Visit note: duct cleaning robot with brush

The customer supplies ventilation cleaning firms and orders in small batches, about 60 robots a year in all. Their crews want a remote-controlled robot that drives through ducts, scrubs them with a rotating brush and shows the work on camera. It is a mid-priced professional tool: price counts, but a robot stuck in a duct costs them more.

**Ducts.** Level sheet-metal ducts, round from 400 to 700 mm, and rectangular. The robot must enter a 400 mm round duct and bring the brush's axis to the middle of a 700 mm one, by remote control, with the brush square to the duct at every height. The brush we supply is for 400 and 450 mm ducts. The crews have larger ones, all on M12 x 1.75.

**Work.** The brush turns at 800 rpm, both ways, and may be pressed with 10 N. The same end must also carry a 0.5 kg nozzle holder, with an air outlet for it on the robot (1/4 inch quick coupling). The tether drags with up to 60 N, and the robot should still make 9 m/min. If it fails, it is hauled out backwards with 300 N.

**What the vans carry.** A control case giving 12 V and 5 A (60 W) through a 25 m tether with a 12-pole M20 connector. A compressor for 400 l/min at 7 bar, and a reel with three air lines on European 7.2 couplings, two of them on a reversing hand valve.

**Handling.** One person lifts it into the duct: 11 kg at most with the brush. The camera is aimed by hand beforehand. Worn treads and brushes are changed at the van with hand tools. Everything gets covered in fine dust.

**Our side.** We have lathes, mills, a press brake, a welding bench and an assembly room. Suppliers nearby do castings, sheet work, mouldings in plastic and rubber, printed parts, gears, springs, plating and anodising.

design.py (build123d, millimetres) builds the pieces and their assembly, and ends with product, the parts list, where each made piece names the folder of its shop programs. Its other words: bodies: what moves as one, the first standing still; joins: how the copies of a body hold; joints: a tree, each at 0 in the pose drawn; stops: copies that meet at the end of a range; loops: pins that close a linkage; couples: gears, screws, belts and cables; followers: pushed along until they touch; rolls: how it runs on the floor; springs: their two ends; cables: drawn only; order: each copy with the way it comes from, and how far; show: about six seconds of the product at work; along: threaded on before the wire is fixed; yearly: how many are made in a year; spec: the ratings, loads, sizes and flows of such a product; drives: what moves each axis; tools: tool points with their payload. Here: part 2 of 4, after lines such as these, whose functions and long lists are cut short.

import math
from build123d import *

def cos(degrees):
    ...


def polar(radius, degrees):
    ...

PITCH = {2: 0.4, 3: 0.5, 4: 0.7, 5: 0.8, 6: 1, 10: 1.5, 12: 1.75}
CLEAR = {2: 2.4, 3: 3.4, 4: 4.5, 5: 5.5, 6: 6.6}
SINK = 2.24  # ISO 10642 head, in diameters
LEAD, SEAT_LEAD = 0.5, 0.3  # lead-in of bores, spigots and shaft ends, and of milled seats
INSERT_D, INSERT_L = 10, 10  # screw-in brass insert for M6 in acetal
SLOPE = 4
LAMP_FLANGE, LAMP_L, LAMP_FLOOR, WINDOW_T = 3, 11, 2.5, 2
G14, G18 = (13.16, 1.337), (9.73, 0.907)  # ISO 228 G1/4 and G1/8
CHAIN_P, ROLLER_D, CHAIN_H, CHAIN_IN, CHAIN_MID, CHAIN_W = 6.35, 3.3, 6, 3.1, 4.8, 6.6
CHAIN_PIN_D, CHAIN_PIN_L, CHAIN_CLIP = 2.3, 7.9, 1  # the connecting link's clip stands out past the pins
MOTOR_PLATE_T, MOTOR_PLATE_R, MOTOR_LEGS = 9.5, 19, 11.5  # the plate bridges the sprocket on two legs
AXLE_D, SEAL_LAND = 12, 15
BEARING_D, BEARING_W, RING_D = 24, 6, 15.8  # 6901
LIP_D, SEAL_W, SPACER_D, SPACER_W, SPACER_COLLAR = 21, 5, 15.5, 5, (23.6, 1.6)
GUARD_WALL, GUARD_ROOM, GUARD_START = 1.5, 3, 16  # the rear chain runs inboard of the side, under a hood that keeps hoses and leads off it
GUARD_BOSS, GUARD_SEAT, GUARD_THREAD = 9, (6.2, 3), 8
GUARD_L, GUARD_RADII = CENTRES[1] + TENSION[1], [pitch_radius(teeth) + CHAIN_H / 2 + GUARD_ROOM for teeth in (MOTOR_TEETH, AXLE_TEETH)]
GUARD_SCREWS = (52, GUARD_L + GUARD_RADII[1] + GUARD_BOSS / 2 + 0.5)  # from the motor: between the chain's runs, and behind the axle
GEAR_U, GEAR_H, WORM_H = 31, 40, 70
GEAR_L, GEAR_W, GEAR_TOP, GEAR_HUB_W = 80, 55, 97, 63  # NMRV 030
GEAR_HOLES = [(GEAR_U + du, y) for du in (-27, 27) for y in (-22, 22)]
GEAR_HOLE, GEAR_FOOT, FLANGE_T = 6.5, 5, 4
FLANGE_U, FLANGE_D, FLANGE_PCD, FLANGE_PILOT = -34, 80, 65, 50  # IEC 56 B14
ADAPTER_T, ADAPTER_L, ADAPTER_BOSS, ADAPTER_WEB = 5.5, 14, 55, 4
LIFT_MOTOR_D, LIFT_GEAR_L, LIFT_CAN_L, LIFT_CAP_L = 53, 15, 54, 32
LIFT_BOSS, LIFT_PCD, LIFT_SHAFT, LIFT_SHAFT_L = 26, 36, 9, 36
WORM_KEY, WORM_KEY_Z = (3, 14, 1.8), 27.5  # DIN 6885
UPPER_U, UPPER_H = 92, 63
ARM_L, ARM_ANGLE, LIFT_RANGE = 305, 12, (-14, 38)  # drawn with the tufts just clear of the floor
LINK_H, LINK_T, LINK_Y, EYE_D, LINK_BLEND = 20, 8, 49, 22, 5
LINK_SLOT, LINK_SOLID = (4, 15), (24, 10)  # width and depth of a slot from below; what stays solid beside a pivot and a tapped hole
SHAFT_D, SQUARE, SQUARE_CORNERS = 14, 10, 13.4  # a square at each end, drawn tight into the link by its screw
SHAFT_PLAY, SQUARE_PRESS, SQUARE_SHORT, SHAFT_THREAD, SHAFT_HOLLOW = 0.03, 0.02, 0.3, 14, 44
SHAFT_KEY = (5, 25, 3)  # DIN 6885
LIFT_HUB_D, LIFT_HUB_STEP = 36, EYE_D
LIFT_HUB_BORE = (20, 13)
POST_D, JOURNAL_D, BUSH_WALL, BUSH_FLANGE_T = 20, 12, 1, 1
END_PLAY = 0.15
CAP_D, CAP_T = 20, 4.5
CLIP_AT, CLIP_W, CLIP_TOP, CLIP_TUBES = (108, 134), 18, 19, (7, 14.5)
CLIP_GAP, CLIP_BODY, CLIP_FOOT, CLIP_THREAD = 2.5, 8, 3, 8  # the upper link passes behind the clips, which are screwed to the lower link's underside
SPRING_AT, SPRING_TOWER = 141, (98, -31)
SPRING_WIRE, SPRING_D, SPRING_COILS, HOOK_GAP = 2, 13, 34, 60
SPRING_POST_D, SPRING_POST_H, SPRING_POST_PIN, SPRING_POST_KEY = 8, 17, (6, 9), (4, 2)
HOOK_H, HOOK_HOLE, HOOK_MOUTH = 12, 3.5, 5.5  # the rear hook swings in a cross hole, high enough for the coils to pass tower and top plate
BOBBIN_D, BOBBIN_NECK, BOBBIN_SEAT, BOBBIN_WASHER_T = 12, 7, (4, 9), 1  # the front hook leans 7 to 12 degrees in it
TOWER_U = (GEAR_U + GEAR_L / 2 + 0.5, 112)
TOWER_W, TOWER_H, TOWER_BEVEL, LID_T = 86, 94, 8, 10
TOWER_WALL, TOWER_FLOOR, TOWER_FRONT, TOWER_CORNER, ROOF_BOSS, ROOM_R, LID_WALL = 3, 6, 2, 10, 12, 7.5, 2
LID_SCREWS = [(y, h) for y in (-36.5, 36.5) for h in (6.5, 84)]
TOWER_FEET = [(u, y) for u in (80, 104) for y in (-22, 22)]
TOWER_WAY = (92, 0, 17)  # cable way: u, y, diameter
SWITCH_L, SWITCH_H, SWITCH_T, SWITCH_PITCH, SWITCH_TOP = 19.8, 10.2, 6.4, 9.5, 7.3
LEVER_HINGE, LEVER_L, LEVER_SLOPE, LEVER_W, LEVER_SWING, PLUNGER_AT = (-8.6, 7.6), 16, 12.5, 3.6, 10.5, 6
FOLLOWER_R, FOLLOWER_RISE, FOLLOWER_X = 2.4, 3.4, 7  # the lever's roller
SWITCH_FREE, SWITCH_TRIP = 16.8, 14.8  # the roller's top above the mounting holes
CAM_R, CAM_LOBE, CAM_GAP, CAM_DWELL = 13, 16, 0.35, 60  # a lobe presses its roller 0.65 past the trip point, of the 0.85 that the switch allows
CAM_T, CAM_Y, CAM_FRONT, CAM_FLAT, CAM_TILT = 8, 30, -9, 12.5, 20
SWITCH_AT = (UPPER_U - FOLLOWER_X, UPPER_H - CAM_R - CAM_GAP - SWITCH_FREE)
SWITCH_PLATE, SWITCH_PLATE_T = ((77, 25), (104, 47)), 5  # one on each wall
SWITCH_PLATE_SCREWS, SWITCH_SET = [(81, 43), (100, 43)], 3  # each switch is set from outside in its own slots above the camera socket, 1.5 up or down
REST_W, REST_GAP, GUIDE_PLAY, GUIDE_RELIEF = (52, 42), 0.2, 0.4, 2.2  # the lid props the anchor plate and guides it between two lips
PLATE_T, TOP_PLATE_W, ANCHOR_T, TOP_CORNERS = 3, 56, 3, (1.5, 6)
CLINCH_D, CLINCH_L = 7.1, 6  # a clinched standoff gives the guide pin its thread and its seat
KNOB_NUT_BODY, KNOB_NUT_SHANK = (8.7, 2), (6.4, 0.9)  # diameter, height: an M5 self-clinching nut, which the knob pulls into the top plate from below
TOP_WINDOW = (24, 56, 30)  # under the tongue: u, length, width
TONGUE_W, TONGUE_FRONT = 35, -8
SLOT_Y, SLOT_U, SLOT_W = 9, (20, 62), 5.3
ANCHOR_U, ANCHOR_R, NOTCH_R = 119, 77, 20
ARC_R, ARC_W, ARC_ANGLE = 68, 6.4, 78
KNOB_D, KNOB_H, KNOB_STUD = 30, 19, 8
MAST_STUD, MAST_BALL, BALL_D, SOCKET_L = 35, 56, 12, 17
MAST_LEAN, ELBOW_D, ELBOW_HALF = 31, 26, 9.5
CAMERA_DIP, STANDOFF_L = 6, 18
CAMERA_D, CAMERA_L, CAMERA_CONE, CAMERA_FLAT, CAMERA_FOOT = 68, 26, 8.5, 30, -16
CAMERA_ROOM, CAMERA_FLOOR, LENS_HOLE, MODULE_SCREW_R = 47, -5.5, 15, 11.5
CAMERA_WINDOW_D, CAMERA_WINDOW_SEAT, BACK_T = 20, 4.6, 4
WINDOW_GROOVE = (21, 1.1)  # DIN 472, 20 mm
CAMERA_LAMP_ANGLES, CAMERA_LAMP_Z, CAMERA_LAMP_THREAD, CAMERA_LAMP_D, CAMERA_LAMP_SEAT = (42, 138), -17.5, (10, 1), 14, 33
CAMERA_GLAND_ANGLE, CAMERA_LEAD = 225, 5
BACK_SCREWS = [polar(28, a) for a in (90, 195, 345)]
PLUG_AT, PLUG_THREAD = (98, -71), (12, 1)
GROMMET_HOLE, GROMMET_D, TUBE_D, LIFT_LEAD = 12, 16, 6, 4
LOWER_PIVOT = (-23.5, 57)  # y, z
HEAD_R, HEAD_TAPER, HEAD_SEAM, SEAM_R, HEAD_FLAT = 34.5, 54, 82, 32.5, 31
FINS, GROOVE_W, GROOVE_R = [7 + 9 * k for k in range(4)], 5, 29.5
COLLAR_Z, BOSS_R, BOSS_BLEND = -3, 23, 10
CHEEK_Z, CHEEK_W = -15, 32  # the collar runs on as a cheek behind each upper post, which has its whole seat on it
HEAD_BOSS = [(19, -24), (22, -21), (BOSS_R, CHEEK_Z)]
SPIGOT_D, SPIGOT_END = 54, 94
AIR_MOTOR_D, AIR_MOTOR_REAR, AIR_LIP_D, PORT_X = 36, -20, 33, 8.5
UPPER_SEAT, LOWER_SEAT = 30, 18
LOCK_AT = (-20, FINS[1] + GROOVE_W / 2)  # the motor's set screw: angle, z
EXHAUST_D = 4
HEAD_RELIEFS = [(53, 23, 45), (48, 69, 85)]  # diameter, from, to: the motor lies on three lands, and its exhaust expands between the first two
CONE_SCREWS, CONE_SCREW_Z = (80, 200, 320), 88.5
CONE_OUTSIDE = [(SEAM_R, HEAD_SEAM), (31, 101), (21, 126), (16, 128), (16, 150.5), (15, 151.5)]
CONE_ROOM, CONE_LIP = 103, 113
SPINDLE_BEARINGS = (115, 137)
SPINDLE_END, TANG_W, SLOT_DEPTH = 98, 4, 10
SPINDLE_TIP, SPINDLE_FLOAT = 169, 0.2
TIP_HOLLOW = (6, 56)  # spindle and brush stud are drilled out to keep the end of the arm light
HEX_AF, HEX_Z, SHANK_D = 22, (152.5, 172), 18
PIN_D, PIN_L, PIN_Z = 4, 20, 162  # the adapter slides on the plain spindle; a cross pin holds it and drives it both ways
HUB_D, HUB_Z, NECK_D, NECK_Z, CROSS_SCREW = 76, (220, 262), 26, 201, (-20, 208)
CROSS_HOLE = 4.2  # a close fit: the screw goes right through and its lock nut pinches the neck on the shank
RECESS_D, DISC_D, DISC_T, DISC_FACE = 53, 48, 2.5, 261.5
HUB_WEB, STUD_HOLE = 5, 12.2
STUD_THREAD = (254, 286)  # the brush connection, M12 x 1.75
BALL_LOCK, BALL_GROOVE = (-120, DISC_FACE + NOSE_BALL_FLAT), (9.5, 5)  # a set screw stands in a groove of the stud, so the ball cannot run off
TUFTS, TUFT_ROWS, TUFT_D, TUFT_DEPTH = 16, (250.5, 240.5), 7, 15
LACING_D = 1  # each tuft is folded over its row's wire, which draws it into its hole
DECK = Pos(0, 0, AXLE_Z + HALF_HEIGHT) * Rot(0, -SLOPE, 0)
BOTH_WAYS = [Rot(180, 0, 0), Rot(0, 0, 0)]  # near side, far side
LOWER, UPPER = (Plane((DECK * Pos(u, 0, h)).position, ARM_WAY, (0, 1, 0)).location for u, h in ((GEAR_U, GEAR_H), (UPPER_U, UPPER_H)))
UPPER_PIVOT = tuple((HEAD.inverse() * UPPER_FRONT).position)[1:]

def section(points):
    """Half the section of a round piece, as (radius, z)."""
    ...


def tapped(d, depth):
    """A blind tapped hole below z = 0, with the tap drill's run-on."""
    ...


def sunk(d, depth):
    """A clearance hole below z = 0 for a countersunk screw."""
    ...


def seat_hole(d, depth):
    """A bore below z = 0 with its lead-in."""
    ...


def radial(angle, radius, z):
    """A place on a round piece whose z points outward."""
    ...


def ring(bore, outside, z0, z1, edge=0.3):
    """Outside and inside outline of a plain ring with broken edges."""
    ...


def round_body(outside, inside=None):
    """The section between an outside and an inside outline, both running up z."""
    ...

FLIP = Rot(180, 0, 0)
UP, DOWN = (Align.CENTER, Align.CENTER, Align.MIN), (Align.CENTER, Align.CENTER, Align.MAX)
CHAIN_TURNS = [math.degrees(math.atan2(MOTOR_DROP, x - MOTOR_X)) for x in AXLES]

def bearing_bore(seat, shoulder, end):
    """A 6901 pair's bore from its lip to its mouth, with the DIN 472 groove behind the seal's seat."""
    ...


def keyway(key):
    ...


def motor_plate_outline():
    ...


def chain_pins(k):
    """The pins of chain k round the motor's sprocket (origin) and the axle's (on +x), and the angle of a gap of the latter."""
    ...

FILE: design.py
def make_chain(k):
    pins = chain_pins(k)[0]
    links = [Location((p + q) / 2, (0, 0, math.degrees(math.atan2(q.Y - p.Y, q.X - p.X)))) for p, q in zip(pins, pins[1:] + pins[:1])]
    with BuildPart() as chain:
        for places, height, inside, outside in ((links[::2], CHAIN_H, CHAIN_IN, CHAIN_MID), (links[1::2], CHAIN_H - 0.8, CHAIN_MID, CHAIN_W)):
            with BuildSketch(Plane.XY.offset(inside / 2), Plane.XY.offset(-outside / 2)):
                with Locations(*places):
                    SlotCenterToCenter(CHAIN_P, height)
            extrude(amount=(outside - inside) / 2)
        with Locations(*pins):
            Cylinder(ROLLER_D / 2, CHAIN_IN)
            Cylinder(CHAIN_PIN_D / 2, CHAIN_PIN_L)
        with BuildSketch(Plane.XY.offset(-CHAIN_W / 2)):  # the connecting link's clip
            with Locations(links[-9]):
                SlotCenterToCenter(CHAIN_P, CHAIN_H - 1.6)
        extrude(amount=(CHAIN_W - CHAIN_PIN_L) / 2 - CHAIN_CLIP)
    return chain.part


def guard_outline(wall):
    """Round both sprockets of the rear chain, with the motor's at the origin."""
    r1, r2 = (r + wall for r in GUARD_RADII)
    turn = 90 + math.degrees(math.asin((r2 - r1) / GUARD_L))
    (x1, y1), (x2, y2) = polar(r1, turn), polar(r2, turn)
    with BuildSketch() as outline:
        Polygon((x1, -y1), (GUARD_L + x2, -y2), (GUARD_L + x2, y2), (x1, y1), align=None)
        with Locations((GUARD_L, 0)):
            Circle(r2)
    return outline.sketch


def make_chain_guard():
    """A hood that stands on two bosses of the side and closes up to the motor plate."""
    with BuildPart() as guard:
        extrude(guard_outline(GUARD_WALL), MOTOR_LEGS, dir=(0, 0, -1))
        extrude(guard_outline(0), MOTOR_LEGS - GUARD_WALL, dir=(0, 0, -1), mode=Mode.SUBTRACT)
        with BuildSketch():
            add(motor_plate_outline(), rotation=-CHAIN_TURNS[1])
            offset(amount=1)
            Rectangle(2 * GUARD_START, 4 * GUARD_RADII[0])
        extrude(amount=-MOTOR_LEGS, mode=Mode.SUBTRACT)
        with Locations(*[(x, 0) for x in GUARD_SCREWS]):
            Cylinder(GUARD_BOSS / 2, MOTOR_LEGS, align=DOWN)
        with Locations(*[Pos(x, 0, -MOTOR_LEGS) * FLIP for x in GUARD_SCREWS]):
            CounterBoreHole(CLEAR[3] / 2, GUARD_SEAT[0] / 2, MOTOR_LEGS - GUARD_SEAT[1])
    return guard.part


# ======== Lift
def make_worm_gearbox():
    """Origin on the deck, under the output shaft."""
    flange = FLANGE_U - GEAR_U
    with BuildPart() as case:
        Box(GEAR_L - 4, GEAR_W - 15, GEAR_TOP - 4, align=UP)
        with Locations(*[(0, y, z) for y in (-21.5, 21.5) for z in (GEAR_FOOT / 2, GEAR_TOP - GEAR_FOOT / 2)]):  # foot rails
            Box(GEAR_L, 12, GEAR_FOOT)
        with Locations(*[(u, y, GEAR_TOP / 2) for u in (-GEAR_L / 2 + 2.5, GEAR_L / 2 - 2.5) for y in (-21.5, 21.5)]):
            Box(5, 12, GEAR_TOP)
        with Locations(*[(0, 0, z) for z in (16, 64, 72, 80)]):  # cooling ribs
            Box(GEAR_L - 6, GEAR_W - 3, 2.5)
        with Locations(Pos(0, 0, GEAR_H) * Rot(90, 0, 0)):
            Cylinder(34, GEAR_W)
            Cylinder(27.5, GEAR_HUB_W - 3)
            with PolarLocations(31, 4, 45):  # cover screws
                Cylinder(3, GEAR_W + 4)
        with Locations(Pos(flange, 0, WORM_H) * Rot(0, 90, 0)):
            Cylinder(FLANGE_D / 2, FLANGE_T, align=UP)
            Cylinder(26.5, -flange - GEAR_L / 2 + 3, align=UP)
            with PolarLocations(FLANGE_PCD / 2, 4):
                Cylinder(CLEAR[5] / 2, FLANGE_T, align=UP, mode=Mode.SUBTRACT)
            Cylinder(FLANGE_PILOT / 2, 3, align=UP, mode=Mode.SUBTRACT)  # register
            Cylinder(8.6, GEAR_L / 2 - flange - 6, align=UP, mode=Mode.SUBTRACT)
        with Locations(Pos(0, 0, GEAR_H) * Rot(90, 0, 0)):
            Cylinder(24, 22, mode=Mode.SUBTRACT)
            Cylinder(12.55, GEAR_HUB_W, mode=Mode.SUBTRACT)
        for foot, room in ((Pos(0, 0, 0), (26, 21, 9.5)), (Pos(0, 0, GEAR_TOP) * Rot(180, 0, 0), (15, 15, 18))):
            with Locations(*[foot * Pos(u - GEAR_U, y, GEAR_FOOT) for u, y in GEAR_HOLES]):
                Cylinder(GEAR_HOLE / 2, GEAR_FOOT, align=DOWN, mode=Mode.SUBTRACT)
                Box(*room, align=UP, mode=Mode.SUBTRACT)  # recess for nut or bolt
    return case.part


WORM_SOCKET = LIFT_SHAFT_L - ADAPTER_L


def make_worm():
    """Along z from the gearbox's flange; the teeth are the unit's own."""
    with BuildPart() as worm:
        revolve(round_body([(8.55, 4), (8.55, 36), (6, 36), (6, 50), (8, 50), (8, 80), (6, 80), (6, 86), (8.55, 86), (8.55, 98.9)]), Axis.Z)
        with BuildSketch():
            Circle(LIFT_SHAFT / 2 + 0.02)
            Rectangle(LIFT_SHAFT / 2 + 1.4, WORM_KEY[0], align=(Align.MIN, Align.CENTER))
        extrude(amount=WORM_SOCKET + 2, mode=Mode.SUBTRACT)
    return worm.part


def make_worm_wheel():
    with BuildPart() as wheel:
        Cylinder(12.5, GEAR_HUB_W)
        Cylinder(21.5, 21.8)
        Cylinder(SHAFT_D / 2, GEAR_HUB_W, mode=Mode.SUBTRACT)
        Box(SHAFT_KEY[0], SHAFT_D / 2 + 2.3, GEAR_HUB_W, align=(Align.CENTER, Align.MIN, Align.CENTER), mode=Mode.SUBTRACT)
    return wheel.part


ADAPTER = ([(FLANGE_PILOT / 2 - LEAD, -2.5), (FLANGE_PILOT / 2 - 0.03, -2), (FLANGE_PILOT / 2 - 0.03, 0), (FLANGE_D / 2, 0), (FLANGE_D / 2, ADAPTER_T - LEAD), (FLANGE_D / 2 - LEAD, ADAPTER_T),
            (ADAPTER_BOSS / 2, ADAPTER_T), (ADAPTER_BOSS / 2, ADAPTER_L - LEAD), (ADAPTER_BOSS / 2 - LEAD, ADAPTER_L)],
           [(23, -2.5), (23, ADAPTER_L - ADAPTER_WEB), (LIFT_BOSS / 2 + 0.03, ADAPTER_L - ADAPTER_WEB), (LIFT_BOSS / 2 + 0.03, ADAPTER_L)])
FLANGE_SCREWS = [polar(FLANGE_PCD / 2, a) for a in (0, 90, 180, 270)]
LIFT_SCREWS = [polar(LIFT_PCD / 2, a) for a in (45, 135, 225, 315)]


def make_motor_adapter():
    with BuildPart() as adapter:
        revolve(round_body(*ADAPTER), Axis.Z)
        for places, d in ((FLANGE_SCREWS, 5), (LIFT_SCREWS, 4)):
            with Locations(*places):
                Cylinder(CLEAR[d] / 2, ADAPTER_L, align=UP, mode=Mode.SUBTRACT)
    return adapter.part


def make_lift_motor():
    r = LIFT_MOTOR_D / 2
    with BuildPart() as motor:
        revolve(round_body([(r, -LIFT_GEAR_L - LIFT_CAN_L), (r, -LIFT_GEAR_L - 1), (r - 0.8, -LIFT_GEAR_L - 1), (r - 0.8, -LIFT_GEAR_L), (r, -LIFT_GEAR_L), (r, 0), (LIFT_BOSS / 2, 0), (LIFT_BOSS / 2, 3)]), Axis.Z)
        with Locations(*LIFT_SCREWS):
            Cylinder(4 / 2, 8, align=DOWN, mode=Mode.SUBTRACT)
        Cylinder(LIFT_SHAFT / 2 + 0.1, 15, mode=Mode.SUBTRACT)
        with Locations(*[radial(a, r, -LIFT_GEAR_L - 4.5) for a in (45, 135, 225, 315)]):  # screws that hold the can on the gearhead
            Cylinder(2.5, 2.4)
            Box(5, 0.8, 1.2, align=UP, mode=Mode.SUBTRACT)
    return motor.part


WORM_KEY_AT = radial(0, LIFT_SHAFT / 2 - WORM_KEY[2], WORM_KEY_Z)


def make_lift_motor_shaft():
    with BuildPart() as shaft:
        revolve(round_body([(LIFT_SHAFT / 2, -7), (LIFT_SHAFT / 2, LIFT_SHAFT_L - LEAD), (LIFT_SHAFT / 2 - LEAD, LIFT_SHAFT_L)]), Axis.Z)
        extrude(WORM_KEY_AT * keyway(WORM_KEY), WORM_KEY[0], mode=Mode.SUBTRACT)
    return shaft.part


def make_lift_motor_cap():
    r = LIFT_MOTOR_D / 2
    with BuildPart() as cap:
        revolve(section([(0, 0), (r, 0), (r, 2 - LIFT_CAP_L), (r - 1.5, -LIFT_CAP_L), (r - 3.5, -LIFT_CAP_L), (r - 4, 1.5 - LIFT_CAP_L), (9, 1.5 - LIFT_CAP_L), (8, -1 - LIFT_CAP_L), (0, -1 - LIFT_CAP_L)]), Axis.Z)
        with Locations((0, 0, 1.5 - LIFT_CAP_L)):
            with PolarLocations(17, 2, 45):  # tie bolts
                Cylinder(3, 1.5, align=DOWN)
        with Locations(*[radial(a, r, -7) for a in (90, -90)]):  # brush caps
            Cylinder(6, 1.2, align=DOWN, mode=Mode.SUBTRACT)
            with Locations((0, 0, -1.2)):
                Cylinder(5.4, 0.8, align=UP)
        with Locations((0, 0, -1 - LIFT_CAP_L)):  # the rear bearing, open round the shaft's end
            Cylinder(6.5, 1.5, align=UP, mode=Mode.SUBTRACT)
            Cylinder(3, 1.5, align=UP)
    return cap.part


def shaft_square():
    with BuildSketch() as square:
        Rectangle(SQUARE + SQUARE_PRESS, SQUARE + SQUARE_PRESS)
        Circle(SQUARE_CORNERS / 2, mode=Mode.INTERSECT)
    return square.sketch


SHAFT_END, SHAFT_R = LINK_Y + LINK_T - SQUARE_SHORT, (SHAFT_D - SHAFT_PLAY) / 2
SHAFT_BODY = [(SQUARE_CORNERS / 2, -LINK_Y), (SHAFT_R, 1 - LINK_Y), (SHAFT_R, LINK_Y - 1), (SQUARE_CORNERS / 2, LINK_Y)]
CAM_HOLES = [radial(180 - ARM_ANGLE - SLOPE - CAM_TILT, SHAFT_R, y) for y in (-CAM_Y, CAM_Y)]


def make_pivot_shaft():
    """Both shafts are one piece: the lower uses the keyway, the upper the holes that time the cams."""
    with BuildPart() as shaft:
        extrude(shaft_square(), SHAFT_END, both=True)
        chamfer([edge for end in shaft.faces().filter_by(Axis.Z) for edge in end.edges()], LEAD)
        revolve(round_body(SHAFT_BODY), Axis.Z)
        extrude(radial(90, SHAFT_D / 2 - SHAFT_KEY[2], 0) * keyway(SHAFT_KEY), SHAFT_KEY[0], mode=Mode.SUBTRACT)
        with Locations(*[way * Pos(0, 0, SHAFT_END) for way in BOTH_WAYS]):
            add(tapped(6, SHAFT_THREAD), mode=Mode.SUBTRACT)
            Cylinder((6 - PITCH[6]) / 2, SHAFT_HOLLOW, align=DOWN, mode=Mode.SUBTRACT)
        with Locations(*CAM_HOLES):
            Cylinder(3 / 2, SHAFT_R, align=DOWN, mode=Mode.SUBTRACT)
    return shaft.part


def link_outline():
    with BuildSketch() as link:
        Rectangle(ARM_L, LINK_H, align=(Align.MIN, Align.CENTER))
        with Locations((0, 0), (ARM_L, 0)):
            Circle(EYE_D / 2)
        fillet([v for v in link.vertices() if abs(abs(v.Y) - LINK_H / 2) < 0.01], LINK_BLEND)
    return link.sketch


BUSH_SEAT = JOURNAL_D + 2 * BUSH_WALL
UNDERSIDE = Pos(0, -LINK_H / 2, LINK_T / 2) * Rot(90, 0, 0)


def link_slots(tapped_at):
    """From and to, before and behind a link's tapped holes."""
    pivot, hole = LINK_SOLID
    return [(pivot, min(tapped_at) - hole), (max(tapped_at) + hole, ARM_L - pivot)]


def make_link(tapped_at):
    with BuildPart() as link:
        extrude(link_outline(), LINK_T)
        Box(SQUARE, SQUARE, LINK_T, align=UP, mode=Mode.SUBTRACT)
        for x, d in ((0, SQUARE), (ARM_L, BUSH_SEAT)):
            with Locations(Pos(x, 0) * FLIP, Pos(x, 0, LINK_T)):
                Cone(d / 2 - LEAD, d / 2 + SEAT_LEAD, LEAD + SEAT_LEAD, align=DOWN, mode=Mode.SUBTRACT)
        with Locations((ARM_L, 0)):
            Cylinder(BUSH_SEAT / 2, LINK_T, align=UP, mode=Mode.SUBTRACT)
        with BuildSketch(Plane(UNDERSIDE)):
            for start, end in link_slots(tapped_at):
                SlotCenterPoint(((start + end) / 2, 0), (end, 0), LINK_SLOT[0])
        extrude(amount=-LINK_SLOT[1], mode=Mode.SUBTRACT)
    return link.part


def make_lower_link():
    with BuildPart() as link:
        add(make_link(CLIP_AT))
        with Locations(*[UNDERSIDE * Pos(x, 0) for x in CLIP_AT]):
            add(tapped(3, CLIP_THREAD), mode=Mode.SUBTRACT)
    return link.part


SPRING_THREAD = 8


def make_upper_link():
    with BuildPart() as link:
        add(make_link([SPRING_AT]))
        with Locations(Pos(SPRING_AT, LINK_H / 2, LINK_T / 2) * Rot(-90, 0, 0)):
            add(tapped(4, SPRING_THREAD), mode=Mode.SUBTRACT)
    return link.part


CLIP_Z, CLIP_SCREW = CLIP_GAP + CLIP_BODY - TUBE_D / 2 - 0.5, Pos(0, -LINK_H / 2 - CLIP_FOOT, -LINK_T / 2) * Rot(90, 0, 0)


def make_tube_clip():
    """Origin on the link's inner face. It hooks under the link, and above it stands off the upper link's way; the tubes snap in."""
    edge, face = LINK_H / 2, CLIP_GAP + CLIP_BODY
    with BuildPart() as clip:
        with BuildSketch(Plane.YZ):
            Polygon((-edge - CLIP_FOOT, -LINK_T), (-edge, -LINK_T), (-edge, 0), (edge - CLIP_GAP - 1, 0), (edge - 1, CLIP_GAP), (CLIP_TOP, CLIP_GAP), (CLIP_TOP, face),
                    (CLIP_FOOT, face), (0, CLIP_FOOT + 1), (-edge - CLIP_FOOT, CLIP_FOOT + 1), align=None)
            with Locations(*[(y, CLIP_Z) for y in CLIP_TUBES]):
                Circle(TUBE_D / 2 + 0.05, mode=Mode.SUBTRACT)
                Rectangle(0.8 * TUBE_D, TUBE_D, align=(Align.CENTER, Align.MIN), mode=Mode.SUBTRACT)
        extrude(amount=CLIP_W / 2, both=True)
        with Locations(CLIP_SCREW):
            Hole(CLEAR[3] / 2, CLIP_FOOT)
    return clip.part


LIFT_HUB = ([(12, GEAR_HUB_W / 2 + END_PLAY), (LIFT_HUB_D / 2, GEAR_HUB_W / 2 + 1), (LIFT_HUB_D / 2, LINK_Y - 4), (LIFT_HUB_STEP / 2, LINK_Y - 2), (LIFT_HUB_STEP / 2, LINK_Y)],
            [*[(LIFT_HUB_BORE[0] / 2, GEAR_HUB_W / 2 + z) for z in (END_PLAY, LIFT_HUB_BORE[1])], (SHAFT_D / 2 + 0.1, GEAR_HUB_W / 2 + LIFT_HUB_BORE[1]), (SHAFT_D / 2 + 0.1, LINK_Y)])
TOWER_SPACER = ring(SHAFT_D + 0.2, EYE_D, TOWER_W / 2 + BUSH_FLANGE_T + END_PLAY, LINK_Y)


def make_lift_hub():
    with BuildPart() as hub:
        revolve(round_body(*LIFT_HUB), Axis.Z)
    return hub.part


def make_tower_spacer():
    with BuildPart() as spacer:
        revolve(round_body(*TOWER_SPACER), Axis.Z)
    return spacer.part


POST_END = LINK_Y + LINK_T + END_PLAY


def post_outline(seat):
    shoulder, journal = LINK_Y - BUSH_FLANGE_T - END_PLAY, JOURNAL_D / 2 - 0.03
    return ([(POST_D / 2 - LEAD, seat), (POST_D / 2 - 0.05, seat + LEAD), (POST_D / 2 - 0.05, shoulder - LEAD), (POST_D / 2 - LEAD, shoulder), (journal, shoulder), (journal, POST_END - LEAD), (journal - LEAD, POST_END)],
            [(CLEAR[6] / 2, seat), (CLEAR[6] / 2, POST_END)])


def make_pivot_post(seat):
    with BuildPart() as post:
        revolve(round_body(*post_outline(seat)), Axis.Z)
    return post.part


PIVOT_CAP = ([(CAP_D / 2, 0), (CAP_D / 2, CAP_T - 1.5), (CAP_D / 2 - 1.5, CAP_T)], [(CLEAR[6] / 2, 0), (CLEAR[6] / 2, CAP_T - (SINK * 6 - CLEAR[6]) / 2), (SINK * 6 / 2, CAP_T)])


def make_pivot_cap():
    with BuildPart() as cap:
        revolve(round_body(*PIVOT_CAP), Axis.Z)
    return cap.part


BOBBIN = ([(BOBBIN_D / 2, 0), (BOBBIN_D / 2, BOBBIN_SEAT[0]), (BOBBIN_NECK / 2, BOBBIN_SEAT[0]), (BOBBIN_NECK / 2, BOBBIN_SEAT[1])], [(CLEAR[4] / 2, 0), (CLEAR[4] / 2, BOBBIN_SEAT[1])])


def make_spring_bobbin():
    """The spring's front hook drops over the neck, and a washer keeps it there."""
    with BuildPart() as bobbin:
        revolve(round_body(*BOBBIN), Axis.Z)
    return bobbin.part


SPRING_POST = [(SPRING_POST_PIN[0] / 2 - LEAD, -SPRING_POST_PIN[1]), (SPRING_POST_PIN[0] / 2 + 0.015, 1 - SPRING_POST_PIN[1]), (SPRING_POST_PIN[0] / 2 + 0.015, 0),
               (SPRING_POST_D / 2, 0), (SPRING_POST_D / 2, SPRING_POST_H - 1), (SPRING_POST_D / 2 - 1, SPRING_POST_H)]
HOOK_MOUTHS = [radial(a, SPRING_POST_D / 2, HOOK_H) for a in (0, 180)]


def make_spring_post():
    with BuildPart() as post:
        revolve(round_body(SPRING_POST), Axis.Z)
        with Locations(*HOOK_MOUTHS):
            CounterSinkHole(HOOK_HOLE / 2, HOOK_MOUTH / 2, counter_sink_angle=90)
        with Locations((0, 0, SPRING_POST_H)):
            Cylinder(SPRING_POST_KEY[0] / 2, SPRING_POST_KEY[1] + LEAD, align=DOWN, mode=Mode.SUBTRACT)
        extrude(Pos(0, 0, SPRING_POST_H) * hexagon(SPRING_POST_KEY[0]), -SPRING_POST_KEY[1], mode=Mode.SUBTRACT)
    return post.part


BOBBIN_AT = UPPER * Pos(SPRING_AT, LINK_H / 2, -LINK_Y - LINK_T / 2) * Rot(-90, 0, 0)
SPRING_ENDS = [(DECK * Pos(*SPRING_TOWER, TOWER_H + HOOK_H)).position, (BOBBIN_AT * Pos(0, 0, sum(BOBBIN_SEAT) / 2)).position]
SPRING_WAY = SPRING_ENDS[1] - SPRING_ENDS[0]
HOOK_AXIS = SPRING_WAY.cross(Plane(DECK).z_dir)
SPRING_POST_AT = Plane(SPRING_ENDS[0], HOOK_AXIS, Plane(DECK).z_dir).location * Pos(0, 0, -HOOK_H)


def make_spring():
    """An extension spring as fitted, along z from the post's hole to the bobbin."""
    r, wire = (SPRING_D - SPRING_WIRE) / 2, SPRING_WIRE / 2
    hooks, neck = (r - 0.2, SPRING_WAY.length - (r - wire - BOBBIN_NECK / 2) + 0.1), r + 3
    lead = (hooks[1] - hooks[0] - 2 * neck) / SPRING_COILS
    with BuildPart() as spring:
        with BuildLine() as coil:
            Helix(lead, lead * SPRING_COILS, r, center=(0, 0, hooks[0] + neck))
        with BuildSketch(Plane(coil.line @ 0, z_dir=coil.line % 0)):
            RegularPolygon(wire, 8)
        sweep(is_frenet=True)
        for z, way in zip(hooks, (1, -1)):
            with BuildSketch(Plane.YZ):
                with Locations((0, z + way * r)):
                    Circle(wire)
            revolve(axis=Axis((0, 0, z), (0, -way, 0)), revolution_arc=360 - HOOK_GAP)
            a, b = Vector(0, 0, z + way * r), Vector(r, 0, z + way * neck)
            with Locations(Plane((a + b) / 2, z_dir=b - a).location):
                Cylinder(wire * 0.85, (b - a).length + 1)
    return spring.part


# ======== Tower: x across, y up, z to the rear
def tower_outline():
    with BuildSketch() as outline:
        Rectangle(TOWER_W, TOWER_H, align=(Align.CENTER, Align.MIN))
        chamfer(outline.vertices().group_by(Axis.Y)[-1], TOWER_BEVEL)
    return outline.sketch


def tower_room():
    with BuildSketch() as room:
        with Locations((0, TOWER_FLOOR)):
            Rectangle(TOWER_W - 2 * TOWER_WALL, TOWER_H - TOWER_FLOOR - TOWER_WALL, align=(Align.CENTER, Align.MIN))
        with Locations(*[(y, h) for y, h in LID_SCREWS if h < TOWER_H / 2]):
            Circle(TOWER_CORNER / 2, mode=Mode.SUBTRACT)
        with Locations(*[(y, h + TOWER_CORNER / 2) for y, h in LID_SCREWS if h > TOWER_H / 2]):
            Circle(ROOF_BOSS, mode=Mode.SUBTRACT)
        offset(amount=-ROOM_R)
        offset(amount=ROOM_R)
    return room.sketch


LID_THREAD, TOWER_BUSH_SEAT = 9, SHAFT_D + 2 * BUSH_WALL
POST_HOLE = Pos(SPRING_TOWER[1], TOWER_H, SPRING_TOWER[0]) * Rot(-90, 0, 0)


def switch_slots(side):
    """On the near wall (side -1) or the far one."""
    with BuildSketch() as slot:
        SlotCenterToCenter(SWITCH_SET, CLEAR[3])
    return [Plane.YZ.location * Pos(h, u, side * TOWER_W / 2) * slot.sketch for u, h in SWITCH_PLATE_SCREWS]


def make_tower():
    with BuildPart() as tower:
        extrude(Pos(0, 0, TOWER_U[0]) * tower_outline(), TOWER_U[1] - TOWER_U[0])
        extrude(Pos(0, 0, TOWER_U[0] + TOWER_FRONT) * tower_room(), TOWER_U[1], dir=(0, 0, 1), mode=Mode.SUBTRACT)
        with Locations(*[(y, h, TOWER_U[1]) for y, h in LID_SCREWS]):
            add(tapped(4, LID_THREAD), mode=Mode.SUBTRACT)
        with Locations(*[Pos(0, UPPER_H) * radial(a, TOWER_W / 2, UPPER_U) for a in (0, 180)]):
            add(seat_hole(TOWER_BUSH_SEAT, TOWER_W / 2), mode=Mode.SUBTRACT)
        for (u, y), d in [(foot, 4) for foot in TOWER_FEET] + [(TOWER_WAY[:2], TOWER_WAY[2])]:
            with Locations(Pos(y, 0, u) * Rot(-90, 0, 0)):
                Cylinder(d / 2, TOWER_FLOOR + 1, align=UP, mode=Mode.SUBTRACT)
        with Locations(POST_HOLE):
            add(seat_hole(SPRING_POST_PIN[0], SPRING_POST_PIN[1] + 2), mode=Mode.SUBTRACT)
        for slot in switch_slots(-1) + switch_slots(1):
            extrude(slot, TOWER_WALL + 1, both=True, mode=Mode.SUBTRACT)
    return tower.part


def lid_outline():
    with BuildSketch() as outline:
        add(tower_outline())
        rest, lips, gap = GEAR_TOP + PLATE_T - REST_GAP, GEAR_TOP + PLATE_T + ANCHOR_T, TONGUE_W + 2 * GUIDE_PLAY
        Polygon((-REST_W[0] / 2, TOWER_H), (REST_W[0] / 2, TOWER_H), (REST_W[1] / 2, lips), (-REST_W[1] / 2, lips), align=None)
        fillet([v for v in outline.vertices() if 0 < v.Y < rest], 7)
        with Locations((0, rest)):
            Rectangle(gap, LID_T, align=(Align.CENTER, Align.MIN), mode=Mode.SUBTRACT)
            with GridLocations(gap - 2 * GUIDE_RELIEF, 0, 2, 1):
                Circle(GUIDE_RELIEF, mode=Mode.SUBTRACT)
    return outline.sketch


def make_tower_lid():
    with BuildPart() as lid:
        extrude(lid_outline(), LID_T)
        extrude(tower_room(), LID_T - LID_WALL, dir=(0, 0, 1), mode=Mode.SUBTRACT)
        with Locations(*LID_SCREWS):
            Cylinder(CLEAR[4] / 2, LID_T, align=UP, mode=Mode.SUBTRACT)
    return lid.part


SWITCH_HOLES = [(SWITCH_AT[0] + du, SWITCH_AT[1]) for du in (-SWITCH_PITCH / 2, SWITCH_PITCH / 2)]


def switch_plate_outline():
    (u0, h0), (u1, h1) = SWITCH_PLATE
    with BuildSketch() as outline:
        with Locations(((u0 + u1) / 2, (h0 + h1) / 2)):
            RectangleRounded(u1 - u0, h1 - h0, 2)
    return outline.sketch


def make_switch_plate():
    with BuildPart() as plate:
        extrude(switch_plate_outline(), SWITCH_PLATE_T)
        for places, d in ((SWITCH_HOLES, 2), (SWITCH_PLATE_SCREWS, 3)):
            with Locations(*places):
                Cylinder(d / 2, SWITCH_PLATE_T, align=UP, mode=Mode.SUBTRACT)
    return plate.part


TRIP_R = CAM_R + CAM_GAP + SWITCH_FREE - SWITCH_TRIP + FOLLOWER_R  # from the shaft to the roller's centre as the switch opens
CAM_RAMP = math.degrees(math.acos(CAM_R / CAM_LOBE))  # the ramp is a tangent of the base circle, and meets the roller at 30 degrees as the switch opens
TRIP_LEAD = math.degrees(math.acos((CAM_R + FOLLOWER_R) / TRIP_R))
CAM_SCREW = radial(CAM_TILT, CAM_FLAT, 0)


def cam_outline(end):
    """Trips a switch below the shaft at this angle of the lift. Its fork opens to -x, and slips over the shaft from behind."""
    past = lambda angle: end - 90 + math.copysign(1, end) * (angle - TRIP_LEAD)
    with BuildSketch() as outline:
        with BuildLine():
            top = ThreePointArc(*[polar(CAM_LOBE, past(CAM_RAMP + a)) for a in (0, CAM_DWELL / 2, CAM_DWELL)])
            Polyline(top @ 1, (0, 0), polar(CAM_R, past(0)), top @ 0)
        make_face()
        Circle(CAM_R)
        with Locations(Rot(0, 0, CAM_TILT) * Pos(CAM_FLAT, 0), Rot(0, 0, 180) * Pos(-CAM_FRONT, 0)):
            Rectangle(CAM_LOBE, 2 * CAM_LOBE, align=(Align.MIN, Align.CENTER), mode=Mode.SUBTRACT)
        with Locations((-CAM_R / 2, 0)):
            SlotCenterToCenter(CAM_R, SHAFT_D, mode=Mode.SUBTRACT)
    return outline.sketch


def make_limit_cam(end):
    with BuildPart() as cam:
        extrude(cam_outline(end), CAM_T / 2, both=True)
        with Locations(CAM_SCREW):
            Hole(CLEAR[3] / 2, CAM_FLAT)
    return cam.part


def make_limit_switch():
    with BuildPart() as switch:
        with Locations((0, SWITCH_TOP - SWITCH_H / 2)):
            Box(SWITCH_L, SWITCH_H, SWITCH_T)
        with Locations(*[(x, SWITCH_TOP - SWITCH_H - 3.2) for x in (-8, 0.8, 8)]):  # solder tags
            Box(0.5, 6.4, 3.2)
        with GridLocations(SWITCH_PITCH, 0, 2, 1):
            Hole(2.35 / 2)
        with Locations(LEVER_HINGE):
            Cylinder(0.65, LEVER_W + 0.2, mode=Mode.SUBTRACT)
            with Locations((PLUNGER_AT, 0)):
                Box(3.2, 6.4, 2.1, mode=Mode.SUBTRACT)
    return switch.part


def make_limit_lever():
    """Along x from its hinge, with its roller and the plunger under it."""
    with BuildPart() as lever:
        Cylinder(0.6, LEVER_W)
        Box(LEVER_L, 0.3, LEVER_W, align=(Align.MIN, Align.CENTER, Align.CENTER))
        with Locations((LEVER_L, FOLLOWER_RISE / 2)):
            Box(2, FOLLOWER_RISE, LEVER_W)
        with Locations((LEVER_L, FOLLOWER_RISE)):
            Cylinder(FOLLOWER_R, LEVER_W - 0.6)
        with Locations(Pos(PLUNGER_AT, 0) * Rot(90, 0, 0)):
            Cylinder(1, 2.6, align=UP)
    return lever.part


# ======== Top plate, anchor plate, mast and camera
SLIDE_SCREWS = [(SLOT_U[1], y) for y in (-SLOT_Y, SLOT_Y)]

CLINCH_HOLES = list(zip(SLIDE_SCREWS, (CLINCH_D, KNOB_NUT_SHANK[0])))


def top_plate_outline():
    with BuildSketch() as plate:
        with Locations((GEAR_U, 0)):
            Rectangle(GEAR_L, TOP_PLATE_W)
        for end, radius in zip((0, -1), TOP_CORNERS):
            fillet(plate.vertices().group_by(Axis.X)[end], radius)
        with Locations(*GEAR_HOLES):
            Circle(CLEAR[4] / 2, mode=Mode.SUBTRACT)
        with Locations((TOP_WINDOW[0], 0)):
            RectangleRounded(*TOP_WINDOW[1:], 4, mode=Mode.SUBTRACT)
    return plate.sketch


def make_top_plate():
    with BuildPart() as plate:
        extrude(top_plate_outline(), PLATE_T)
        for place, d in CLINCH_HOLES:
            with Locations(place):
                Cylinder(d / 2, PLATE_T, align=UP, mode=Mode.SUBTRACT)
    return plate.part


def anchor_outline():
    with BuildSketch() as anchor:
        with Locations((ANCHOR_U, 0)):
            Circle(ANCHOR_R)
            Rectangle(ANCHOR_R, 2 * ANCHOR_R, align=(Align.MAX, Align.CENTER), mode=Mode.SUBTRACT)
            Rectangle(ANCHOR_U - TONGUE_FRONT, TONGUE_W, align=(Align.MAX, Align.CENTER))
            with GridLocations(0, TONGUE_W + 2 * NOTCH_R, 1, 2):
                Circle(NOTCH_R, mode=Mode.SUBTRACT)
        fillet([v for v in anchor.vertices() if v.X < 0 or abs(v.Y) > TONGUE_W and v.X < ANCHOR_U + 0.01], 1.5)
        with BuildLine(mode=Mode.PRIVATE) as arc:
            CenterArc((ANCHOR_U, 0), ARC_R, -ARC_ANGLE, 2 * ARC_ANGLE)
        SlotArc(arc.wire(), ARC_W, mode=Mode.SUBTRACT)
        with Locations(*[(sum(SLOT_U) / 2, y) for y in (-SLOT_Y, SLOT_Y)]):
            SlotCenterToCenter(SLOT_U[1] - SLOT_U[0], SLOT_W, mode=Mode.SUBTRACT)
    return anchor.sketch


def make_anchor_plate():
    with BuildPart() as anchor:
        extrude(anchor_outline(), ANCHOR_T)
    return anchor.part


def make_star_knob():
    with BuildPart() as knob:
        with BuildSketch(Plane.XY.offset(KNOB_H / 2)) as star:
            Circle(KNOB_D / 2)
            with PolarLocations(KNOB_D * 0.56, 6, 15):
                Circle(KNOB_D * 0.16, mode=Mode.SUBTRACT)
            fillet(star.vertices(), 2.5)
        extrude(amount=KNOB_H / 2)
        fillet(knob.faces().sort_by(Axis.Z)[-1].edges(), 2)
        revolve(round_body([(2.5, -KNOB_STUD), (2.5, 0), (7, 0), (8, KNOB_H / 2)]), Axis.Z)
    return knob.part


def make_guide_pin():
    """A shoulder screw; its head stands 0.2 over the anchor plate."""
    with BuildPart() as pin:
        revolve(round_body([(2, -5), (2, 0), (2.5, 0), (2.5, ANCHOR_T + 0.2), (4.5, ANCHOR_T + 0.2), (4.5, ANCHOR_T + 3.2), (3.7, ANCHOR_T + 4)]), Axis.Z)
        extrude(Pos(0, 0, ANCHOR_T + 4) * hexagon(3), -2.5, mode=Mode.SUBTRACT)
    return pin.part


def make_mast_stud():
    with BuildPart() as stud:
        revolve(round_body([(3, -10), (3, 0), (9.5, 0), (9.5, 18), (11.5, 19), (12, 21), (11.5, 23), (6, 24), (2.5, 26), (2.5, MAST_STUD)]), Axis.Z)
        with Locations((0, 0, MAST_STUD)):
            Sphere(BALL_D / 2)
    return stud.part


def make_mast_socket():
    """From the ball's centre toward the elbow."""
    with BuildPart() as socket:
        revolve(round_body([(7.5, -2.5), (8.5, -1.5), (8.5, 9), (7, SOCKET_L)]), Axis.Z)
        Sphere(BALL_D / 2 + 0.02, mode=Mode.SUBTRACT)
        with BuildSketch(Plane.YZ):  # the notch lets the stud swing square to the arm
            with Locations((0, -2)):
                SlotCenterToCenter(4, 5.6, rotation=90)
        extrude(amount=10, mode=Mode.SUBTRACT)
    return socket.part


def make_mast_arm():
    with BuildPart() as arm:
        with Locations(Pos(0, 0, MAST_BALL) * Rot(-90, 0, 0)):
            Sphere(ELBOW_D / 2)
            Box(ELBOW_D, ELBOW_D, 2 * ELBOW_HALF, mode=Mode.INTERSECT)
        with Locations((0, 0, SOCKET_L)):
            Cylinder(6, MAST_BALL - SOCKET_L, align=UP)
        with Locations(Pos(0, 0, MAST_BALL) * Rot(-90, 0, 0)):
            Cylinder(3.05, ELBOW_D, mode=Mode.SUBTRACT)
    return arm.part


def make_mast_ring():
    """The bright ring in the elbow's seam."""
    with BuildPart() as seam:
        revolve(round_body(*ring(19, 22, -0.6, 0.6)), Axis.Z)
    return seam.part


def make_mast_knob():
    """The wing knob with its draw bolt, along z from the lower arm's middle."""
    seat = 3 * ELBOW_HALF
    with BuildPart() as knob:
        revolve(round_body([(5, -ELBOW_HALF - 2.5), (6.5, -ELBOW_HALF - 1.5), (6.5, -ELBOW_HALF), (3, -ELBOW_HALF), (3, seat), (7.5, seat), (6, seat + 11)]), Axis.Z)
        with BuildSketch(Plane.XZ) as wings:
            Polygon((-5, seat + 2), (5, seat + 2), (17, seat + 14), (15, seat + 21), (0, seat + 14), (-15, seat + 21), (-17, seat + 14), align=None)
            fillet(wings.vertices(), 2.5)
        extrude(amount=2.5, both=True)
    return knob.part


def make_mast_nut():
    with BuildPart() as nut:
        revolve(round_body([(8, 0), (8, 5), (12, 6), (12, 11), (11, 12)], [(3, 0), (3, 12)]), Axis.Z)
        with Locations((0, 0, 5)):
            with PolarLocations(12.6, 16):
                Cylinder(1.3, 8, align=UP, mode=Mode.SUBTRACT)
    return nut.part


def make_camera_standoff():
    with BuildPart() as standoff:
        extrude(hexagon(13), STANDOFF_L)
        Cylinder(6 / 2, STANDOFF_L + 8, align=UP)
        Cylinder(6 / 2, 12, align=UP, mode=Mode.SUBTRACT)
    return standoff.part


CAMERA = ([(CAMERA_D / 2, -CAMERA_L), (CAMERA_D / 2, 0), (CAMERA_WINDOW_D / 2 + 2, CAMERA_CONE)],
          [(CAMERA_ROOM / 2, -CAMERA_L), (CAMERA_ROOM / 2, CAMERA_FLOOR), (LENS_HOLE / 2, CAMERA_FLOOR), (LENS_HOLE / 2, CAMERA_CONE - CAMERA_WINDOW_SEAT),
           (CAMERA_WINDOW_D / 2, CAMERA_CONE - CAMERA_WINDOW_SEAT), (CAMERA_WINDOW_D / 2, CAMERA_CONE - LEAD), (CAMERA_WINDOW_D / 2 + 0.3, CAMERA_CONE)])
CAMERA_WINDOW = [(CAMERA_WINDOW_D / 2 - 0.2, 0), (CAMERA_WINDOW_D / 2 + 0.04, 0.4), (CAMERA_WINDOW_D / 2 + 0.04, WINDOW_T)]
WINDOW_FRONT = CAMERA_CONE - CAMERA_WINDOW_SEAT + WINDOW_T
MODULE_SCREWS = [(-MODULE_SCREW_R, 0), (MODULE_SCREW_R, 0)]
MODULE_THREAD, BACK_THREAD = 6, 7
CAMERA_SEATS = (*CAMERA_LAMP_ANGLES, CAMERA_GLAND_ANGLE)
CAMERA_PORTS = [(-90, CAMERA_FOOT, INSERT_D), *[(a, CAMERA_LAMP_Z, CAMERA_LAMP_THREAD[0]) for a in CAMERA_SEATS]]


def make_camera_housing():
    with BuildPart() as housing:
        revolve(round_body(*CAMERA), Axis.Z)
        with Locations((0, 0, WINDOW_FRONT)):
            Cylinder(WINDOW_GROOVE[0] / 2, WINDOW_GROOVE[1], align=UP, mode=Mode.SUBTRACT)
        with Locations((0, -CAMERA_FLAT - CAMERA_D / 2)):
            Box(CAMERA_D, CAMERA_D, 2 * CAMERA_D, mode=Mode.SUBTRACT)
        for angle, z, d in CAMERA_PORTS:
            with Locations(radial(angle, CAMERA_ROOM / 2 - 3, z)):
                Cylinder(d / 2, CAMERA_D, align=UP, mode=Mode.SUBTRACT)
        with Locations(*[radial(a, CAMERA_LAMP_SEAT, CAMERA_LAMP_Z) for a in CAMERA_SEATS]):
            Cylinder(CAMERA_LAMP_D / 2 + 0.5, 5, align=UP, mode=Mode.SUBTRACT)
        with Locations(*[Pos(x, y, CAMERA_FLOOR) * Rot(180, 0, 0) for x, y in MODULE_SCREWS]):
            add(tapped(2, MODULE_THREAD), mode=Mode.SUBTRACT)
        with Locations(*[Pos(x, y, -CAMERA_L) * Rot(180, 0, 0) for x, y in BACK_SCREWS]):
            add(tapped(3, BACK_THREAD), mode=Mode.SUBTRACT)
    return housing.part


def make_camera_window():
    with BuildPart() as window:
        revolve(round_body(CAMERA_WINDOW), Axis.Z)
    return window.part


CAMERA_BACK = [(CAMERA_D / 2 - 1, -BACK_T), (CAMERA_D / 2, 1 - BACK_T), (CAMERA_D / 2, 0), (CAMERA_ROOM / 2 - 0.1, 0), (CAMERA_ROOM / 2 - 0.1, 1.5), (CAMERA_ROOM / 2 - 0.6, 2)]


def make_camera_back():
    with BuildPart() as back:
        revolve(round_body(CAMERA_BACK), Axis.Z)
        with Locations((0, -CAMERA_FLAT - CAMERA_D / 2)):
            Box(CAMERA_D, CAMERA_D, CAMERA_D, mode=Mode.SUBTRACT)
        with Locations(*[Pos(x, y, -BACK_T) * Rot(180, 0, 0) for x, y in BACK_SCREWS]):
            add(sunk(3, BACK_T), mode=Mode.SUBTRACT)
    return back.part


MODULE_T = 7


def make_camera_module():
    with BuildPart() as module:
        Box(29, 17, MODULE_T - 1.6, align=DOWN)  # lens holder
        with Locations((0, 0, -MODULE_T)):
            Box(29, 26, 1.6, align=UP)
            Box(9, 9, 1.2, align=DOWN)
        Cylinder(7, 9, align=UP)
        with Locations((0, 0, 9)):
            Cone(2.5, 5, 1.5, align=DOWN, mode=Mode.SUBTRACT)
        with Locations(*MODULE_SCREWS):
            Cylinder(CLEAR[2] / 2, MODULE_T, align=DOWN, mode=Mode.SUBTRACT)
    return module.part


def make_camera_lamp():
    r, stem = CAMERA_LAMP_D / 2, CAMERA_LAMP_THREAD[0] / 2
    with BuildPart() as lamp:
        revolve(round_body([(stem, -10), (stem, 0), (r, 0), (r, 6), (r - 1, 7), (r - 1, 15), (r - 0.3, 16), (r - 0.3, 19), (r - 1.5, 20.5), (3.5, 20.5), (3, 21.5), (1.5, 22.3)]), Axis.Z)
    return lamp.part


def make_camera_gland():
    stem = CAMERA_LAMP_THREAD[0] / 2
    with BuildPart() as gland:
        revolve(round_body([(stem, -6), (stem, 0), (5.5, 0), (5.5, 7), (4, 9)]), Axis.Z)
        extrude(hexagon(12), 4)
        Cylinder(CAMERA_LEAD / 2 + 0.05, 20, mode=Mode.SUBTRACT)
    return gland.part


def make_camera_socket():
    with BuildPart() as socket:
        extrude(hexagon(19), 7)
        Cylinder(PLUG_THREAD[0] / 2, 9, align=DOWN)
        with BuildSketch(Plane.XY.offset(7)):
            RectangleRounded(21, 21, 2)
        extrude(amount=28)
        with Locations((0, 0, 35)):
            Box(13, 13, 12, align=DOWN, mode=Mode.SUBTRACT)
    return socket.part


def make_socket_rim():
    with BuildPart() as rim:
        with BuildSketch(Plane.XY.offset(35)):
            RectangleRounded(20, 20, 2)
            Rectangle(14.5, 14.5, mode=Mode.SUBTRACT)
        extrude(amount=0.8)
    return rim.part


PLUG_BOOT, BOOT_L = Pos(0, 0, 47) * Rot(22, 30, 0), 15  # the boot leans the way the lead goes


def make_camera_plug():
    with BuildPart() as plug:
        with Locations((0, 0, 23)):
            Box(12.9, 12.9, 20, align=UP)
        extrude(Pos(0, 0, 43) * hexagon(15), 7)
        revolve(PLUG_BOOT * round_body([(5.5, 0), (6, 4), (4.5, 8), (3.5, BOOT_L)]), Axis(PLUG_BOOT))
    return plug.part


# ======== Brush head
HEAD_OUTSIDE = [*HEAD_BOSS, (HEAD_R - 1, CHEEK_Z), (HEAD_R, CHEEK_Z + 1), (HEAD_R, HEAD_TAPER), (SEAM_R, HEAD_SEAM - LEAD), (SEAM_R - LEAD, HEAD_SEAM), (SPIGOT_D / 2 - 0.04, HEAD_SEAM), (SPIGOT_D / 2 - 0.04, SPIGOT_END - LEAD), (SPIGOT_D / 2 - LEAD, SPIGOT_END)]
HEAD_INSIDE = [(AIR_LIP_D / 2, HEAD_BOSS[0][1]), (AIR_LIP_D / 2, AIR_MOTOR_REAR), (AIR_MOTOR_D / 2 + 0.04, AIR_MOTOR_REAR), (AIR_MOTOR_D / 2 + 0.04, SPIGOT_END - LEAD), (AIR_MOTOR_D / 2 + LEAD, SPIGOT_END)]
HEAD_SEATS = [(UPPER_PIVOT, UPPER_SEAT, INSERT_D), (LOWER_PIVOT, LOWER_SEAT, 6)]  # the thin wall under the upper posts takes inserts
EXHAUSTS = [z + GROOVE_W / 2 for z in FINS]
LOCK_SEAT_D, LOCK_SEAT_R = 10, 28


def head_cheeks():
    """The rear boss with both cheeks, which are drawn on past the housing."""
    with BuildSketch() as cheeks:
        Circle(BOSS_R)
        Rectangle(3 * HEAD_R, CHEEK_W)
        fillet([v for v in cheeks.vertices() if abs(v.X) < BOSS_R], BOSS_BLEND + 2)
    return cheeks.sketch


def head_hollows():
    """What goes from behind the collar, above and below the cheeks."""
    with BuildPart() as hollows:
        with BuildSketch(Plane.XY.offset(COLLAR_Z)):
            Rectangle(2.5 * HEAD_R, 2.5 * HEAD_R)
            add(head_cheeks(), mode=Mode.SUBTRACT)
        extrude(amount=CHEEK_Z - COLLAR_Z)
        fillet([e for e in hollows.edges().group_by(Axis.Z)[-1] if max(abs(e.center().X), abs(e.center().Y)) < HEAD_R], BOSS_BLEND)
    return hollows.part


def make_motor_housing():
    with BuildPart() as housing:
        revolve(round_body(HEAD_OUTSIDE, HEAD_INSIDE), Axis.Z)
        add(head_hollows(), mode=Mode.SUBTRACT)
        for z in FINS:
            revolve(round_body(*ring(2 * GROOVE_R, 3 * HEAD_R, z, z + GROOVE_W)), Axis.Z, mode=Mode.SUBTRACT)
        for d, z0, z1 in HEAD_RELIEFS:
            with Locations((0, 0, z0)):
                Cylinder(d / 2, z1 - z0, align=UP, mode=Mode.SUBTRACT)
        with GridLocations(2 * (HEAD_FLAT + HEAD_R), 0, 2, 1):
            Box(2 * HEAD_R, 2 * HEAD_R, 2 * SPIGOT_END, mode=Mode.SUBTRACT)
        for way in (90, -90):
            for (y, z), seat, d in HEAD_SEATS:
                with Locations(Pos(0, y, z) * Rot(0, way, 0) * Pos(0, 0, seat)):
                    Cylinder(POST_D / 2, HEAD_R, align=UP, mode=Mode.SUBTRACT)
                    Cylinder(d / 2, seat, align=DOWN, mode=Mode.SUBTRACT)
        with Locations(radial(LOCK_AT[0], LOCK_SEAT_R, LOCK_AT[1])):
            Cylinder(LOCK_SEAT_D / 2, HEAD_R, align=UP, mode=Mode.SUBTRACT)
            Cylinder(6 / 2, LOCK_SEAT_R, align=DOWN, mode=Mode.SUBTRACT)
        with Locations(*[radial(-90, 0, z) for z in EXHAUSTS]):
            Cylinder(EXHAUST_D / 2, HEAD_R, align=UP, mode=Mode.SUBTRACT)
        with Locations(*[radial(a, 0, CONE_SCREW_Z) for a in CONE_SCREWS]):
            Cylinder(3 / 2, HEAD_R, align=UP, mode=Mode.SUBTRACT)
    return housing.part


SPINDLE_SHOULDER = SPINDLE_BEARINGS[1] + BEARING_W
CONE_REAR = [(SPIGOT_D / 2 + LEAD, HEAD_SEAM), (SPIGOT_D / 2, HEAD_SEAM + LEAD), (SPIGOT_D / 2, CONE_ROOM), (SPIGOT_D / 2 - 4, CONE_LIP), (LIP_D / 2, CONE_LIP)]
CONE_FRONT = bearing_bore(SPINDLE_BEARINGS[0], SPINDLE_SHOULDER, CONE_OUTSIDE[-1][1])
CONE_SCREW_R = 31.6


def make_nose_cone():
    with BuildPart() as cone:
        revolve(round_body(CONE_OUTSIDE, CONE_REAR + CONE_FRONT), Axis.Z)
        with Locations(*[radial(a, CONE_SCREW_R, CONE_SCREW_Z) for a in CONE_SCREWS]):
            add(sunk(3, 8), mode=Mode.SUBTRACT)
    return cone.part


def make_air_motor():
    with BuildPart() as motor:
        revolve(round_body(ring(0, AIR_MOTOR_D, AIR_MOTOR_REAR, SPIGOT_END, LEAD)[0]), Axis.Z)
        with Locations((0, -1.9, 6)):  # eccentric cylinder
            Cylinder(12, 34, align=UP, mode=Mode.SUBTRACT)
        with Locations((0, 0, 2)):
            Cylinder(5.05, SPIGOT_END, align=UP, mode=Mode.SUBTRACT)
        with Locations((-PORT_X, 0, AIR_MOTOR_REAR), (PORT_X, 0, AIR_MOTOR_REAR)):
            Cylinder(G18[0] / 2, 8, align=UP, mode=Mode.SUBTRACT)
            Cylinder(2.5, 28, align=UP, mode=Mode.SUBTRACT)
        with Locations(*[radial(-90, 0, z) for z in EXHAUSTS]):
            Cylinder(EXHAUST_D / 2, HEAD_R, align=UP, mode=Mode.SUBTRACT)
        with Locations(radial(LOCK_AT[0], AIR_MOTOR_D / 2 - 1, LOCK_AT[1])):  # seat of the set screw
            Cylinder(3.1, 2, align=UP, mode=Mode.SUBTRACT)
    return motor.part


def make_air_motor_shaft():
    """Rotor and output shaft; the planetary stage between them is the unit's own."""
    with BuildPart() as shaft:
        revolve(round_body([(5, 2.1), (5, 7), (10, 7), (10, 39.9), (5, 39.9), (5, SPINDLE_END - 0.5)]), Axis.Z)
        with Locations((0, 0, 23.5)):
            with PolarLocations(8.5, 5):  # vane slots
                Box(5, 1.2, 34, mode=Mode.SUBTRACT)
        with Locations((0, 0, SPINDLE_END - 0.5)):
            Box(9, TANG_W - 0.1, SLOT_DEPTH - 0.5, align=UP)
    return shaft.part


def make_tube_fitting():
    with BuildPart() as fitting:
        revolve(round_body([(G18[0] / 2, -6), (G18[0] / 2, 0), (6.5, 0), (6.5, 7), (7.8, 7), (7.8, 17), (6.5, 20), (4.5, 21)], [(2.25, -6), (2.25, 5), (TUBE_D / 2 + 0.1, 5), (TUBE_D / 2 + 0.1, 21)]), Axis.Z)
        with Locations((0, 0, 7)):
            with PolarLocations(8.2, 12):
                Cylinder(0.9, 12, align=UP, mode=Mode.SUBTRACT)
    return fitting.part


SPINDLE = [(SEAL_LAND / 2 - LEAD, SPINDLE_END), (SEAL_LAND / 2, SPINDLE_END + LEAD), (SEAL_LAND / 2, SPINDLE_BEARINGS[0]), (AXLE_D / 2, SPINDLE_BEARINGS[0]),
           (AXLE_D / 2, SPINDLE_TIP - LEAD), (AXLE_D / 2 - LEAD, SPINDLE_TIP)]


def make_spindle():
    with BuildPart() as spindle:
        revolve(round_body(SPINDLE), Axis.Z)
        with Locations((0, 0, SPINDLE_END)):
            Box(2 * SEAL_LAND, TANG_W, SLOT_DEPTH, align=UP, mode=Mode.SUBTRACT)
        with Locations((0, 0, SPINDLE_TIP)):
            Cylinder(TIP_HOLLOW[0] / 2, TIP_HOLLOW[1], align=DOWN, mode=Mode.SUBTRACT)
        with Locations(radial(90, 0, PIN_Z)):
            Cylinder(PIN_D / 2, HEX_AF, mode=Mode.SUBTRACT)
    return spindle.part


HEX_R = HEX_AF / 2 / cos(30)
ADAPTER_END = SPINDLE_SHOULDER + SPINDLE_FLOAT
BRUSH_ADAPTER = [(SEAL_LAND / 2 - LEAD, ADAPTER_END), (SEAL_LAND / 2, ADAPTER_END + 1.5), (SEAL_LAND / 2, HEX_Z[0]), (HEX_AF / 2 - 0.5, HEX_Z[0]), (HEX_R + 0.3, HEX_Z[0] + 1.5), (HEX_R + 0.3, HEX_Z[1] - 1.5), (HEX_AF / 2 - 0.5, HEX_Z[1]),
                 (SHANK_D / 2 - 0.05, HEX_Z[1]), (SHANK_D / 2 - 0.05, HUB_Z[0] - LEAD), (SHANK_D / 2 - LEAD, HUB_Z[0]), (12 / 2, HUB_Z[0]), (12 / 2, STUD_THREAD[1] - 1.25), (12 / 2 - 1.25, STUD_THREAD[1])]
ADAPTER_SOCKET, ADAPTER_HOLLOW = (AXLE_D + 0.02, 27), (11.5, 70)
BALL_GROOVE_Z = (BALL_LOCK[1] - BALL_GROOVE[1] / 2, BALL_LOCK[1] + BALL_GROOVE[1] / 2)


def make_brush_adapter():
    with BuildPart() as adapter:
        revolve(round_body(BRUSH_ADAPTER), Axis.Z)
        extrude(hexagon(HEX_AF), STUD_THREAD[1], mode=Mode.INTERSECT)
        revolve(round_body(*ring(BALL_GROOVE[0], SHANK_D, *BALL_GROOVE_Z)), Axis.Z, mode=Mode.SUBTRACT)
        with Locations(Pos(0, 0, ADAPTER_END) * FLIP):
            add(seat_hole(*ADAPTER_SOCKET), mode=Mode.SUBTRACT)
            Cylinder(ADAPTER_HOLLOW[0] / 2, ADAPTER_HOLLOW[1], align=DOWN, mode=Mode.SUBTRACT)
        with Locations((0, 0, STUD_THREAD[1])):
            Cylinder(TIP_HOLLOW[0] / 2, TIP_HOLLOW[1], align=DOWN, mode=Mode.SUBTRACT)
        for (angle, z), d in (((90, PIN_Z), PIN_D), (CROSS_SCREW, CROSS_HOLE)):
            with Locations(radial(angle, 0, z)):
                Cylinder(d / 2, HEX_AF, mode=Mode.SUBTRACT)
    return adapter.part


HUB_FLOOR = HUB_Z[0] + HUB_WEB
BRUSH_HUB = ([(NECK_D / 2 - 1, NECK_Z), (NECK_D / 2, NECK_Z + 1), (NECK_D / 2, HUB_Z[0]), (HUB_D / 2 - 1.5, HUB_Z[0]), (HUB_D / 2, HUB_Z[0] + 1.5), (HUB_D / 2, HUB_Z[1] - 2), (HUB_D / 2 - 2, HUB_Z[1])],
             [(SHANK_D / 2 + LEAD, NECK_Z), (SHANK_D / 2, NECK_Z + LEAD), (SHANK_D / 2, HUB_Z[0]), (STUD_HOLE / 2, HUB_Z[0]), (STUD_HOLE / 2, HUB_FLOOR), (RECESS_D / 2, HUB_FLOOR), (RECESS_D / 2, HUB_Z[1])])
TUFT_PLACES = [(90 + (k + row / 2) * 360 / TUFTS, z) for row, z in enumerate(TUFT_ROWS) for k in range(TUFTS)]
LACING_R = (RECESS_D - LACING_D) / 2


def make_brush_hub():
    with BuildPart() as hub:
        revolve(round_body(*BRUSH_HUB), Axis.Z)
        with Locations(*[radial(a, HUB_D / 2 - TUFT_DEPTH, z) for a, z in TUFT_PLACES]):
            Cylinder(TUFT_D / 2, 2 * TUFT_DEPTH, align=UP, mode=Mode.SUBTRACT)
        with Locations(radial(CROSS_SCREW[0], 0, CROSS_SCREW[1])):
            Hole(CROSS_HOLE / 2)
    return hub.part


def make_lacing_wire():
    """A ring whose ends are twisted together."""
    with BuildPart() as wire:
        Torus(LACING_R, LACING_D / 2)
    return wire.part
